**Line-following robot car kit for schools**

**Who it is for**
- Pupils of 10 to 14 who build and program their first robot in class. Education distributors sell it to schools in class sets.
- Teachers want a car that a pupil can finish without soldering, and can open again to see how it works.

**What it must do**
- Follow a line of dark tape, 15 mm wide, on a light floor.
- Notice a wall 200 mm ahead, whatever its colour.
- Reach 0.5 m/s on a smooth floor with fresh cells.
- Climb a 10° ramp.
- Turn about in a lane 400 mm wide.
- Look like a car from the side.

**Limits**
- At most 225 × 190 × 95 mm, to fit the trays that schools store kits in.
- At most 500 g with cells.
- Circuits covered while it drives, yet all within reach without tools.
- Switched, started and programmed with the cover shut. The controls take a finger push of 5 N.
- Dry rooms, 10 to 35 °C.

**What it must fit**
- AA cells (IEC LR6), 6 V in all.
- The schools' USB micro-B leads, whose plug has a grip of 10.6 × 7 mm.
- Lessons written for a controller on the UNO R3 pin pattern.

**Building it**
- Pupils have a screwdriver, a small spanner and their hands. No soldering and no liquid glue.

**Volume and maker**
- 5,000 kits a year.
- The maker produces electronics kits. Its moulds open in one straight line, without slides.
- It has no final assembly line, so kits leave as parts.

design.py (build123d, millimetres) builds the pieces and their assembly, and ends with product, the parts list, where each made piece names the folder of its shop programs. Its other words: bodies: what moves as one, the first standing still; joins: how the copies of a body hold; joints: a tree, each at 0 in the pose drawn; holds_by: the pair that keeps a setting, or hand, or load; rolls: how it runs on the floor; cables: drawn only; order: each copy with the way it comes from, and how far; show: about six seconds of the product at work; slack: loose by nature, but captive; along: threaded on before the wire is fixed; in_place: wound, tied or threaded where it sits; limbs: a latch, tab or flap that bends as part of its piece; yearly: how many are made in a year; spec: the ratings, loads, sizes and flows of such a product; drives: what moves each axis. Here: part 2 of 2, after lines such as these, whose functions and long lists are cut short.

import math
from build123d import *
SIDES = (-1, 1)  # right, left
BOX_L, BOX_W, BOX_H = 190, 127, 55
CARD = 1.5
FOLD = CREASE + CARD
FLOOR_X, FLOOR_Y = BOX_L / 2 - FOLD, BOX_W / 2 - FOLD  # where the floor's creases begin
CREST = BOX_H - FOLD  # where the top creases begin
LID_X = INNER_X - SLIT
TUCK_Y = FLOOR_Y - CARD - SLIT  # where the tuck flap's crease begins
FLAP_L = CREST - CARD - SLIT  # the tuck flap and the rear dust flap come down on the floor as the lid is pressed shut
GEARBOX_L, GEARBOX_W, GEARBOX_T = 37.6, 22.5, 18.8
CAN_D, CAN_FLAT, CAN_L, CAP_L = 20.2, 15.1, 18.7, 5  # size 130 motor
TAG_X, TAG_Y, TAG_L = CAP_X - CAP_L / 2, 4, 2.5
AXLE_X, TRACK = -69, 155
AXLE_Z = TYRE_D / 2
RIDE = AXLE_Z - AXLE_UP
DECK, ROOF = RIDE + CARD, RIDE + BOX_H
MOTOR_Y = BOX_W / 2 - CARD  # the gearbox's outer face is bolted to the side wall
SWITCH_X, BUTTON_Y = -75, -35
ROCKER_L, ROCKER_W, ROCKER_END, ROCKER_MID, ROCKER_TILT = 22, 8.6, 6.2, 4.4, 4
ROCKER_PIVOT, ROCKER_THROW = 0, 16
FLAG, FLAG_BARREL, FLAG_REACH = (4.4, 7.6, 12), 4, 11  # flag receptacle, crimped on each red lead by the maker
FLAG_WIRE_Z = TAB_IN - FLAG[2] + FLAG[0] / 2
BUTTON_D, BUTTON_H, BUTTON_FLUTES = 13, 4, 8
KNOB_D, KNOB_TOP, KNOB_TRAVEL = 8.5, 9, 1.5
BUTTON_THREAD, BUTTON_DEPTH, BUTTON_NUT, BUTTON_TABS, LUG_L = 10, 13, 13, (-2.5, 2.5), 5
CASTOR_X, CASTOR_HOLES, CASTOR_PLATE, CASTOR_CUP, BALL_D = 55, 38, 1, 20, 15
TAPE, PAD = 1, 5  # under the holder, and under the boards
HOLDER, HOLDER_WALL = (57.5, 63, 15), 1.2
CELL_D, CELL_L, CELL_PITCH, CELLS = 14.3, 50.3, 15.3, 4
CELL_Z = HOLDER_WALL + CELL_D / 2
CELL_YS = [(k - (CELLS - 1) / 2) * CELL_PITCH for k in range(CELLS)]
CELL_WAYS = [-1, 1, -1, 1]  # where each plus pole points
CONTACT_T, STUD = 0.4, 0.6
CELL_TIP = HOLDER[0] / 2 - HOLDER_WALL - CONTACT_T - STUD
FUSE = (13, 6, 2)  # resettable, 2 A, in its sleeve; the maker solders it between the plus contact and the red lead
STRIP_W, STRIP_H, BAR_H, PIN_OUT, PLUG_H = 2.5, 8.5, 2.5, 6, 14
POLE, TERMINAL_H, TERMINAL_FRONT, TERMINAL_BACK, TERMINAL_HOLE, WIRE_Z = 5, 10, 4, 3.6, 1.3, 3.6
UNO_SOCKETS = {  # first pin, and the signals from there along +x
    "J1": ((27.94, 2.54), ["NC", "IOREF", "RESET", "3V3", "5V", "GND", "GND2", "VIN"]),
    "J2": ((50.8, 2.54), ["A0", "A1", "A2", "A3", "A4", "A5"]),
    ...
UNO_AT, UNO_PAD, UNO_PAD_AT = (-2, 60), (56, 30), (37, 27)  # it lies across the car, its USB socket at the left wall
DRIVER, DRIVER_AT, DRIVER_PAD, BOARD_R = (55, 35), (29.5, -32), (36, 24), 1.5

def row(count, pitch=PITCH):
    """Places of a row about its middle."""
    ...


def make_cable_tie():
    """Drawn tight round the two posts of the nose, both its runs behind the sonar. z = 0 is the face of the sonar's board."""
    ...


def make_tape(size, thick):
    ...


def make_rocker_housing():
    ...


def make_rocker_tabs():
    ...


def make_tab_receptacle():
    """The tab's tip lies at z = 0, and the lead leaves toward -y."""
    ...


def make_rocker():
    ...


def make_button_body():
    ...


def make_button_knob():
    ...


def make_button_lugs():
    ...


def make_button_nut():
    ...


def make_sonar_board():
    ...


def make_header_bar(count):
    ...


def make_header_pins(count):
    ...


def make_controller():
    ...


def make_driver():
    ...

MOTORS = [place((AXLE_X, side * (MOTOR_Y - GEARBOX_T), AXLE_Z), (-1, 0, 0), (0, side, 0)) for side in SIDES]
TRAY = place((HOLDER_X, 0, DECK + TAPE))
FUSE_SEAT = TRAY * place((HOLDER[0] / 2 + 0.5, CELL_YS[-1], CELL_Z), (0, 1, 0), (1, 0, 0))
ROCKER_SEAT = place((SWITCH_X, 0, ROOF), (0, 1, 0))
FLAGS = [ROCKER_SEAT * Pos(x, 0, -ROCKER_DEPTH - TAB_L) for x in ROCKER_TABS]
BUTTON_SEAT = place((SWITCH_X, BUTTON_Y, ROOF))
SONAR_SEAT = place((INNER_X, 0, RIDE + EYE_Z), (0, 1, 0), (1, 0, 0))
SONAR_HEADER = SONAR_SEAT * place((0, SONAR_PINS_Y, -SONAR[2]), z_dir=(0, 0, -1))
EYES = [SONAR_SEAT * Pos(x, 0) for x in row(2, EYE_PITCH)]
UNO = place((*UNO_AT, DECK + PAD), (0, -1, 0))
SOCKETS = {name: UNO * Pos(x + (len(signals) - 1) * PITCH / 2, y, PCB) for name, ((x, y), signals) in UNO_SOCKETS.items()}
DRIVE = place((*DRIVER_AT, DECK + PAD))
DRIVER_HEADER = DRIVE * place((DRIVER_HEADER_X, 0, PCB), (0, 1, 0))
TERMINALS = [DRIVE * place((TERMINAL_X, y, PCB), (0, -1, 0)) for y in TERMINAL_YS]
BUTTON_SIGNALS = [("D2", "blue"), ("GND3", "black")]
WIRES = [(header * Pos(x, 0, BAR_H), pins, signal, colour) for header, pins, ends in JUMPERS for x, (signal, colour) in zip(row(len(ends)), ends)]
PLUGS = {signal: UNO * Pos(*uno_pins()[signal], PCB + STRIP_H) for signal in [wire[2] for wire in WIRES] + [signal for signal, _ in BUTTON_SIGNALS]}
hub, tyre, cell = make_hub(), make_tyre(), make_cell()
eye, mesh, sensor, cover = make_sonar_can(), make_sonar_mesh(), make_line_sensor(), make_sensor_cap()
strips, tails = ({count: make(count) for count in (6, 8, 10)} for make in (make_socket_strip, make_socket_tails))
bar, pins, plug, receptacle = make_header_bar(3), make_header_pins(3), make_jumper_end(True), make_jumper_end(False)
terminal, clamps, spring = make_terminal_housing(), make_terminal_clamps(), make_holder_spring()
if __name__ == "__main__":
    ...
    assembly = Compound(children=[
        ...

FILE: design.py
        *[TRAY * Location((-way * (CELL_TIP + STUD), y, CELL_Z), (0, 90 * way, 0)) * spring for y, way in zip(CELL_YS, CELL_WAYS)],  # Holder spring
        *[TRAY * Location((way * (CELL_TIP - CELL_L), y, CELL_Z), (0, 90 * way, 0)) * cell for y, way in zip(CELL_YS, CELL_WAYS)],  # AA cell
        UNO * Pos(*UNO_PAD_AT, -PAD) * make_tape(UNO_PAD, PAD),  # Controller pad-1
        UNO * make_controller(),  # Controller board-1
        *[SOCKETS[name] * strips[8] for name in ("J1", "J4")],  # Socket 8
        *[SOCKETS[name] * tails[8] for name in ("J1", "J4")],  # Socket 8 contacts
        *[SOCKETS[name] * strips[6] for name in ("J2", "J5")],  # Socket 6
        *[SOCKETS[name] * tails[6] for name in ("J2", "J5")],  # Socket 6 contacts
        SOCKETS["J3"] * strips[10],  # Socket 10-1
        SOCKETS["J3"] * tails[10],  # Socket 10 contacts-1
        DRIVE * Pos(0, 0, -PAD) * make_tape(DRIVER_PAD, PAD),  # Driver pad-1
        DRIVE * make_driver(),  # Driver board-1
        DRIVER_HEADER * make_header_bar(6),  # Driver header-1
        DRIVER_HEADER * make_header_pins(6),  # Driver header pins-1
        *[at * terminal for at in TERMINALS],  # Terminal block
        *[at * clamps for at in TERMINALS],  # Terminal clamps
        SONAR_SEAT * make_cable_tie(),  # Cable tie-1
        SONAR_SEAT * make_sonar_board(),  # Sonar board-1
        *[at * eye for at in EYES],  # Sonar can
        *[at * mesh for at in EYES],  # Sonar mesh
        SONAR_HEADER * make_header_bar(4),  # Sonar header-1
        SONAR_HEADER * make_header_pins(4),  # Sonar header pins-1
        ROCKER_SEAT * make_rocker_housing(),  # Rocker housing-1
        ROCKER_SEAT * make_rocker_tabs(),  # Rocker tabs-1
        ROCKER_SEAT * Location((0, 0, ROCKER_PIVOT), (0, -ROCKER_TILT, 0)) * make_rocker(),  # Rocker-1
        *[at * make_tab_receptacle() for at in FLAGS],  # Tab receptacle
        BUTTON_SEAT * make_button_body(),  # Button body-1
        BUTTON_SEAT * make_button_lugs(),  # Button lugs-1
        BUTTON_SEAT * make_button_knob(),  # Button knob-1
        BUTTON_SEAT * make_button_nut(),  # Button nut-1
        *[at * plug for at in PLUGS.values()],  # Jumper plug
        *[wire[0] * receptacle for wire in WIRES],  # Jumper receptacle
    ])


def copies(name, count=2):
    return [f"{name}-{k + 1}" for k in range(count)]


def on(body, at, point=(0, 0, 0), way=(0, 0, 1)):
    """A cable's point and heading, given in a unit's own coordinates."""
    start, ahead = ((at * Pos(Vector(point) + Vector(way) * step)).position for step in (0, 1))
    return [body, [round(v, 2) for v in start], [round(v, 2) for v in ahead - start]]


def via(x, y, z, way):
    return ["chassis", [x, y, z], list(way)]


def on_lid(x, y, z, way):
    return [ON_LID, [x, y, z], list(way)]


def wire(colour, *through):
    return {"d": 1.3, "finish": f"{colour} plastic", "through": list(through)}


def into(signal):
    return on("chassis", PLUGS[signal], (0, 0, PLUG_H), (0, 0, -1))


def jumper(k):
    """From a receptacle, in an arch, to its plug on the controller."""
    at, _, signal, colour = WIRES[k]
    start, end = on("chassis", at, (0, 0, PLUG_H)), into(signal)
    a, b = Vector(start[1]) + Vector(start[2]) * 6, Vector(end[1])
    middle, way = (a + b) / 2, Vector(b.X - a.X, b.Y - a.Y).normalized()
    return wire(colour, start, via(round(middle.X, 1), round(middle.Y, 1), b.Z + ARCHES[k], [round(v, 2) for v in way]), end)


def pole(block, k):
    return on("chassis", TERMINALS[block], (row(2, POLE)[k], -1, WIRE_Z), (0, 1, 0))


def tag(motor, side, way):
    return on("chassis", MOTORS[motor], (TAG_X, side * TAG_Y, (GEARBOX_T - CAN_FLAT) / 2 - TAG_L + 0.8), way)


def rivet(cell):
    return on("chassis", TRAY, (HOLDER[0] / 2 + 0.5, CELL_YS[cell], CELL_Z), (1, 0, 0))


def rocker_tab(k):
    return on(ON_LID, FLAGS[k], (0, -FLAG_REACH, FLAG_WIRE_Z), (0, -1, 0))


def over_hinge(x, y):
    """From under the lid, a lead turns along the hinge, so that the lid only twists it."""
    return [on_lid(x, y - 14, ROOF - 6, LEFT), via(x + 22, y, ROOF - 12, (1, 0, -0.5))]


def button_lead(k, x, y):
    """From a lug, across the lid to the hinge, and back to its plug."""
    (signal, colour), lug = BUTTON_SIGNALS[k], BUTTON_TABS[1 - k]
    start = on(ON_LID, BUTTON_SEAT, (0, lug, -BUTTON_DEPTH - LUG_L), BELOW)
    across = [on_lid(x - 6, BUTTON_Y + lug, 48, AHEAD), on_lid(x, -12, ROOF - 6, LEFT)]
    end = into(signal)
    return wire(colour, start, *across, *over_hinge(x, y), via(end[1][0] - 20, end[1][1] + 6, ROOF - 6, (1, -0.3, 0)), end)


def bought(name, material, finish, grams, **more):
    return {"bought": name, "material": material, "finish": finish, "grams": grams, **more}


def put(names, way, travel):
    return {"put": [names] if isinstance(names, str) else list(names), "from": list(way), "travel": travel}


ARCHES = [4, 8, 10, 12, 9, 6, 7, 4, 16, 8, 4, 7, 5, 6, 8, 15]  # how far each jumper rises above its plug
ON_LID = "knob"
ABOVE, BELOW, AHEAD, BACK, LEFT, RIGHT = (0, 0, 1), (0, 0, -1), (1, 0, 0), (-1, 0, 0), (0, 1, 0), (0, -1, 0)
MOTOR = "TT gear motor 48:1, 3-6 V, 200 rpm, 0.078 N m, 1 A at stall, double shaft, with leads"
CASTOR = "ball castor, pressed steel, 15 mm ball, 18 high, holes at 38"
TRAY_NAME = "battery holder 4 x AA, 63 x 57.5 x 15, leads, 6 V"  # the ABS kind, which tape sticks to
SONAR_NAME = "ultrasonic distance sensor module HC-SR04 with straight pins, 5 V, 15 mA, 40 kHz"
ROCKER_NAME = "snap-in rocker switch 31 x 13, cut-out 28 x 10.5, 1-pole, 6 A, tabs 4.8 x 0.8"
BUTTON_NAME = "panel push button 10 mm, momentary, 1 A, with leads"
TERMINAL_NAME = "screw terminal block, 2 poles, pitch 5, 10 A"
MOTOR_PARTS = ["Gearbox", "Motor can", "Motor end cap", "Motor tags", "Motor strap", "Output shaft"]
SONAR_PARTS = ["Sonar board-1", *copies("Sonar can"), *copies("Sonar mesh"), "Sonar header-1", "Sonar header pins-1"]
ROCKER_PARTS = ["Rocker housing-1", "Rocker tabs-1", "Rocker-1"]
BUTTON_PARTS = ["Button body-1", "Button lugs-1", "Button knob-1"]
SOCKET_COPIES = {"J1": ("Socket 8", 1), "J2": ("Socket 6", 1), "J3": ("Socket 10", 1), "J4": ("Socket 8", 2), "J5": ("Socket 6", 2)}
SOCKET_OF = {signal: "{}-{}".format(*SOCKET_COPIES[name]) for name, (_, signals) in UNO_SOCKETS.items() for signal in signals}

product = {
    "name": "Line-following robot car kit with a card box as its chassis",
    "yearly": 5000,
    "pieces": {
        "Box": {"folder": "box", "material": "card", "finish": "#f7e731 card"},
        "Wheel hub": {"folder": "wheel_hub", "material": "ABS", "finish": "white plastic"},
        "Tyre": {"folder": "tyre", "material": "rubber NR", "finish": "black rubber"},
        "Controller board": {"folder": "controller", "material": "FR4", "finish": "purple plastic"},
        "Driver board": {"folder": "driver", "material": "FR4", "finish": "purple plastic"},
        "Line sensor board": {"folder": "line_sensor", "material": "FR4", "finish": "blue plastic"},
        "Sensor cap": {"folder": "sensor_cap", "material": "ABS", "finish": "black plastic"},
        "Gearbox": bought(MOTOR, "abs", "yellow plastic", 11),
        "Motor can": bought(MOTOR, "zinc steel", "zinc steel", 16),
        "Motor end cap": bought(MOTOR, "nylon", "black plastic", 2),
        "Motor tags": bought(MOTOR, "brass", "brass", 0.04),
        "Motor strap": bought(MOTOR, "pc", "clear", 0.5, flexible=True),
        "Output shaft": bought(MOTOR, "nylon", "white plastic", 1),
        "Cable tie": bought("nylon cable tie, 2.5 wide, 200 long, 80 N", "pa66", "black plastic", 0.6, flexible=True),
        "Holder tape": bought("double-sided foam tape 40 x 40 x 1", "foam", "white foam", 0.3),
        "Controller pad": bought("double-sided foam pad 56 x 30 x 5", "foam", "white foam", 1),
        "Driver pad": bought("double-sided foam pad 36 x 24 x 5", "foam", "white foam", 0.5),
        "Castor cup": bought(CASTOR, "zinc steel", "zinc steel", 17),
        "Castor ball": bought(CASTOR, "bearing steel", "chrome", 13.9),
        "Castor screw": {"bought": "ISO7045 M3x8"},
        "Sensor screw": {"bought": "ISO7045 M3x12"},
        "Motor screw": {"bought": "ISO7045 M3x30", "finish": "blackened steel"},
        "Motor washer": {"bought": "ISO7089 M3", "finish": "blackened steel"},
        "Nut": {"bought": "ISO10511 M3"},
        "Washer": bought("large or penny washer ISO7093 M3, 9 x 0.8, zinc steel", "zinc steel", "zinc steel", 0.35),
        "Spacer": bought("round spacer M3 x 3, bore 3.2, outside 6, nylon", "nylon", "white plastic", 0.07),
        "Cell holder": bought(TRAY_NAME, "abs", "black plastic", 13),
        "Holder contacts": bought(TRAY_NAME, "steel, nickel plated", "nickel", 2.4),
        "Holder spring": bought(TRAY_NAME, "spring steel, nickel plated", "nickel", 0.15, flexible=True),
        "Holder fuse": bought("resettable fuse, holds 2 A, flat, a tab on each face, sleeved", "nylon and brass", "yellow plastic", 0.3),
        "AA cell": {"bought": "CELL AA", "material": "steel, alkaline cell", "finish": "dark grey paint", "grams": 23},
        "Sonar board": bought(SONAR_NAME, "FR4", "blue plastic", 3.2),
        "Sonar can": bought(SONAR_NAME, "aluminium", "aluminium", 2.4),
        "Sonar mesh": bought(SONAR_NAME, "nylon", "black plastic", 0.1),
        "Sonar header": bought(SONAR_NAME, "pbt", "black plastic", 0.1),
        "Sonar header pins": bought(SONAR_NAME, "brass", "gold", 0.12),
        "Rocker housing": bought(ROCKER_NAME, "pa66", "black plastic", 3.6),
        "Rocker tabs": bought(ROCKER_NAME, "brass", "brass", 0.5),
        "Rocker": bought(ROCKER_NAME, "pa66", "black plastic", 1.1),
        "Tab receptacle": bought("insulated flag receptacle, push-on crimp connector for a 4.8 x 0.8 tab, 6 A", "nylon and brass", "red plastic", 0.7),
        "Button body": bought(BUTTON_NAME, "pa66", "black plastic", 1.5, threads=[{"male": True, "d": BUTTON_THREAD, "pitch": 0.75, "from": [0, 0, 0], "to": [0, 0, 5 - BUTTON_DEPTH]}]),
        "Button lugs": bought(BUTTON_NAME, "brass", "tin", 0.09),
        "Button knob": bought(BUTTON_NAME, "abs", "#d8262c plastic", 0.4),
        "Button nut": bought("panel nut M10 x 0.75, 13 across flats", "nickel brass", "nickel", 1.1, threads=[{"male": False, "d": BUTTON_THREAD, "pitch": 0.75, "from": [0, 0, -CARD], "to": [0, 0, -CARD - 2]}]),
        **{f"Socket {n}": bought(f"female pin strip, {n} ways, pitch 2.54, 3 A", "pbt", "black plastic", round(0.04 * n, 2)) for n in (6, 8, 10)},
        **{f"Socket {n} contacts": bought(f"female pin strip, {n} ways, pitch 2.54, 3 A", "phosphor bronze", "gold", round(0.02 * n, 2)) for n in (6, 8, 10)},
        "Driver header": bought("male pin strip, 6 ways, pitch 2.54, 3 A", "pbt", "black plastic", 0.12),
        "Driver header pins": bought("male pin strip, 6 ways, pitch 2.54, 3 A", "brass", "gold", 0.24),
        "Sensor header": bought("male pin strip, 3 ways, pitch 2.54, 3 A", "pbt", "black plastic", 0.06),
        "Sensor header pins": bought("male pin strip, 3 ways, pitch 2.54, 3 A", "brass", "gold", 0.12),
        "Terminal block": bought(TERMINAL_NAME, "pa66", "green plastic", 0.5),
        "Terminal clamps": bought(TERMINAL_NAME, "brass, tinned", "tin", 1.2),
        "Jumper plug": bought("jumper wire connector, male pin, pitch 2.54", "nylon and brass", "black plastic", 0.15),
        "Jumper receptacle": bought("jumper wire connector, female contact, pitch 2.54", "nylon and brass", "black plastic", 0.15),
    },
    "bodies": {
        "chassis": [],
        "right wheel": ["Output shaft-1", "Wheel hub-1", "Tyre-1"],
        "left wheel": ["Output shaft-2", "Wheel hub-2", "Tyre-2"],
        "castor ball": ["Castor ball-1"],
        "rocker": ["Rocker-1"],
        "knob": ["Button knob-1"],
    },
    "joins": [
        *[[f"Wheel hub-{k}", f"Output shaft-{k}", "press"] for k in (1, 2)],
        *[[f"Tyre-{k}", f"Wheel hub-{k}", "snap"] for k in (1, 2)],  # stretched on, its beads behind the barrel's edges
        *[["Cable tie-1", other, "tie"] for other in ("Box-1", "Sonar board-1")],
        *[[tape, other, "glue"] for tape, unit in (("Holder tape-1", "Cell holder-1"), ("Controller pad-1", "Controller board-1"), ("Driver pad-1", "Driver board-1")) for other in ("Box-1", unit)],
        *[[can, "Box-1", "press"] for can in copies("Sonar can")],
        ["Rocker housing-1", "Box-1", "snap"],
        *[[f"Sensor cap-{k}", f"Line sensor board-{k}", "snap"] for k in (1, 2)],
        *[[cell, "Cell holder-1", "snap"] for cell in copies("AA cell", CELLS)],
        *[[f"{name} contacts-{k}", "Controller board-1", "solder"] for name, k in SOCKET_COPIES.values()],
        *[[name, "Driver board-1", "solder"] for name in ["Driver header pins-1", *copies("Terminal clamps", 3)]],
        *[[f"Sensor header pins-{k}", f"Line sensor board-{k}", "solder"] for k in (1, 2)],
        ["Sonar header pins-1", "Sonar board-1", "solder"],
        ["Holder fuse-1", "Holder contacts-1", "solder"],
        # Plugs and receptacles hold by spring contacts, and pull off by hand
        *[[f"Jumper plug-{k + 1}", SOCKET_OF[signal], "press"] for k, signal in enumerate(PLUGS)],
        *[[f"Jumper receptacle-{k + 1}", lead[1], "press"] for k, lead in enumerate(WIRES)],
        *[[flag, "Rocker tabs-1", "press"] for flag in copies("Tab receptacle")],
    ],
    "joints": [
        {"name": "right drive", "type": "hinge", "on": "chassis", "moves": "right wheel", "at": [AXLE_X, -MOTOR_Y, AXLE_Z], "axis": [0, 1, 0]},
        {"name": "left drive", "type": "hinge", "on": "chassis", "moves": "left wheel", "at": [AXLE_X, MOTOR_Y, AXLE_Z], "axis": [0, 1, 0]},
        {"name": "castor", "type": "ball", "slack": True, "on": "chassis", "moves": "castor ball", "at": [CASTOR_X, 0, BALL_D / 2], "axis": [0, 1, 0]},
        {"name": "power", "type": "hinge", "on": "lid", "moves": "rocker", "at": [SWITCH_X, 0, ROOF + ROCKER_PIVOT], "axis": [-1, 0, 0], "range": [0, ROCKER_THROW], "holds_by": ["Rocker-1", "Rocker housing-1"]},
        {"name": "start", "type": "slide", "on": "lid", "moves": "knob", "at": [SWITCH_X, BUTTON_Y, ROOF + BUTTON_H], "axis": [0, 0, -1], "range": [0, KNOB_TRAVEL]},
    ],
    # The lid folds on a crease and doesn't spring back; its flap bends as it leaves the wall
    "limbs": [
        {"name": "lid", "of": "Box-1", "box": [[-LID_X - 0.3, -TUCK_Y - FOLD - 0.02, CREST - FLAP_L - 0.02], [LID_X + 0.3, FLOOR_Y + 1, BOX_H + 1]], "at": [0, FLOOR_Y, RIDE + CREST], "axis": [-1, 0, 0], "range": [0, 180], "with": ["Rocker housing-1", "Rocker tabs-1", *copies("Tab receptacle"), "Button body-1", "Button lugs-1", "Button nut-1"]},
    ],
    # The motors bear a quarter of their stall torque without a pause.
    "drives": [{"joint": f"{side} drive", "by": [f"Gearbox-{k}", f"Output shaft-{k}"], "rated": 0.02, "peak": 0.078, "speed": 1200, "brake": False} for k, side in ((1, "right"), (2, "left"))],
    "rolls": {"along": [1, 0, 0], "wheels": [["right drive", "Tyre-1"], ["left drive", "Tyre-2"], ["castor.turn", "Castor ball-1"]]},
    # Battery rail: 4 AA cells, 6 V, 2.2 A with both motors stalled; holder with a 2 A resettable fuse on its plus contact, red lead, rocker (both red leads push on), red lead, driver J2; black lead back. The rocker cuts the drives.
    # Motors, J1 left and J3 right, a red and a black lead each, 1 A at stall; each has a resettable fuse of its own, which holds 0.5 A, above the 0.38 A of the rated torque, and opens by 1 A. The driver switches off a motor that draws over 0.45 A for 2 s, until the rocker is switched off.
    # Stepped-up rail: 6.6 V from a battery rail of 2 V or more; it feeds the bridges' gate drivers (4.5 V at least) and the 5 V regulator.
    # 5 V rail: 0.2 A, of which 0.12 A is used, by two jumpers to the controller, whose socket J5 feeds the three sensors.
    # The cells serve down to 1.2 V each: behind 1.1 ohm, the battery rail is then 3.9 V in running, 3.4 V as both motors start and 2.5 V as both reverse.
    # Jumpers: D3, D9, D10, D11 to the bridges; D5 trigger and D4 echo of the sonar; A0 right and A1 left line sensor. Start button: D2 and ground.
    "cables": [
        wire("black", rivet(0), pole(1, 1)),
        wire("red", rocker_tab(1), on_lid(-58, 15, 49, (0, 1, 0.5)), *over_hinge(-72, 50), via(-22, 32, 48, (0.8, -0.6, -0.6)), via(-18, 23, 35, BELOW), on("chassis", FUSE_SEAT, (0, 0, FUSE[2]), BELOW)),
        wire("red", rocker_tab(0), on_lid(-53, 11, 49, (0, 1, 0.3)), *over_hinge(-67, 55), via(-12, 28, 52, (0.1, -1, -0.2)), via(-10, -18, 42, (0.1, -1, -0.6)), pole(1, 0)),
        wire("red", tag(1, 1, BELOW), via(-10, 10, AXLE_Z + TAG_Y, RIGHT), via(-9, -8, AXLE_Z + TAG_Y, RIGHT), pole(0, 0)),
        wire("black", tag(1, -1, BELOW), via(-10, 10, AXLE_Z - TAG_Y, RIGHT), via(-9, -12, AXLE_Z - TAG_Y, RIGHT), pole(0, 1)),
        wire("red", tag(0, -1, BACK), pole(2, 0)),
        wire("black", tag(0, 1, BACK), pole(2, 1)),
        button_lead(0, -62, 52),
        button_lead(1, -58, 49),
        *[jumper(k) for k in range(len(WIRES))],
    ],
    "order": [
        {"put": ["Box-1"]},
        {"put": SONAR_PARTS, "path": [[-15, 0, 0], [0, 0, 70]]},
        {"put": ["Cable tie-1"], "in_place": "tied"},  # threaded round its posts before the nose is rolled, and drawn tight now
        put(["Castor cup-1", "Castor ball-1"], BELOW, 20),
        put(copies("Washer", 4), ABOVE, 70),
        put(copies("Castor screw"), ABOVE, 70),
        put(["Nut-1", "Nut-2"], BELOW, 20),
        *[step for k in (1, 2) for step in (
            {"group": f"line sensor {k}", "steps": [{"put": [f"Line sensor board-{k}"]}, put([f"Sensor header-{k}", f"Sensor header pins-{k}"], ABOVE, 10), put(f"Sensor screw-{k}", BELOW, 20), put(f"Spacer-{k}", ABOVE, 20), put(f"Washer-{k + 4}", ABOVE, 20)]},
            put(f"@line sensor {k}", BELOW, 20),
            put(f"Nut-{k + 2}", ABOVE, 70),
            put(f"Sensor cap-{k}", BELOW, 20))],
        *[{"put": [f"{name}-{k}" for name in MOTOR_PARTS], "path": [[0, -side * 12, 0], [0, 0, 70]]} for k, side in zip((1, 2), SIDES)],
        *[step for k, side in zip((1, 2, 3, 4), (-1, -1, 1, 1)) for step in (
            put(f"Motor washer-{k}", (0, side, 0), 10),
            put(f"Motor screw-{k}", (0, side, 0), 35),
            {"put": [f"Nut-{k + 4}"], "path": [[0, -side * 12, 0], [0, 0, 70]]})],
        *[step for k, side in zip((1, 2), SIDES) for step in (
            {"group": f"wheel {k}", "steps": [{"put": [f"Wheel hub-{k}"]}, put(f"Tyre-{k}", (0, side, 0), 25)]},
            put(f"@wheel {k}", (0, side, 0), 20))],
        put("Holder tape-1", ABOVE, 70),
        {"group": "holder", "steps": [{"put": ["Cell holder-1", "Holder contacts-1", *copies("Holder spring", CELLS)]}, put("Holder fuse-1", AHEAD, 10)]},
        put("@holder", ABOVE, 70),
        {"group": "controller", "steps": [{"put": ["Controller board-1"]}, *[put([f"{name}-{k}", f"{name} contacts-{k}"], ABOVE, 10) for name, k in SOCKET_COPIES.values()], put("Controller pad-1", BELOW, 10)]},
        {"put": ["@controller"], "path": [[0, 0, 12], [0, -8, 0], [0, 0, 60]]},
        {"group": "driver", "steps": [{"put": ["Driver board-1"]}, put(["Driver header-1", "Driver header pins-1"], ABOVE, 10), *[put([f"Terminal block-{k}", f"Terminal clamps-{k}"], ABOVE, 10) for k in (1, 2, 3)], put("Driver pad-1", BELOW, 10)]},
        put("@driver", ABOVE, 70),
        *[{"put": [f"Jumper receptacle-{k + 1}"], "path": [[8 * v for v in on("chassis", lead[0])[2]], [0, 0, 70]]} for k, lead in enumerate(WIRES)],
        *[put(f"Jumper plug-{k + 1}", ABOVE, 70) for k in range(len(PLUGS))],
        put(BUTTON_PARTS, ABOVE, 25),
        {"put": ["Button nut-1"], "path": [[0, 0, -19], [20, 0, 0], [0, 0, 50]]},
        put(ROCKER_PARTS, ABOVE, 30),
        *[{"put": [cell], "path": [[0, 0, 14.2], [15, 0, 0], [0, 0, 55]]} for cell in copies("AA cell", CELLS)],
        *[{"put": [flag], "path": [[0, 0, -7], [20, 0, 0], [0, 0, 50]]} for flag in copies("Tab receptacle")],
    ],
    "show": [
        {"move": {"power": ROCKER_THROW}, "seconds": 0.4},
        {"move": {"start": KNOB_TRAVEL}, "seconds": 0.2},
        {"move": {"start": 0}, "seconds": 0.2},
        {"move": {"roll": 300}, "seconds": 2},
        {"move": {"roll": 0}, "seconds": 1.6},
        {"move": {"lid": 110}, "seconds": 1.6},
    ],
    "spec": {"size": [202, 171, 82], "grams": 390, "volts": 6},
}
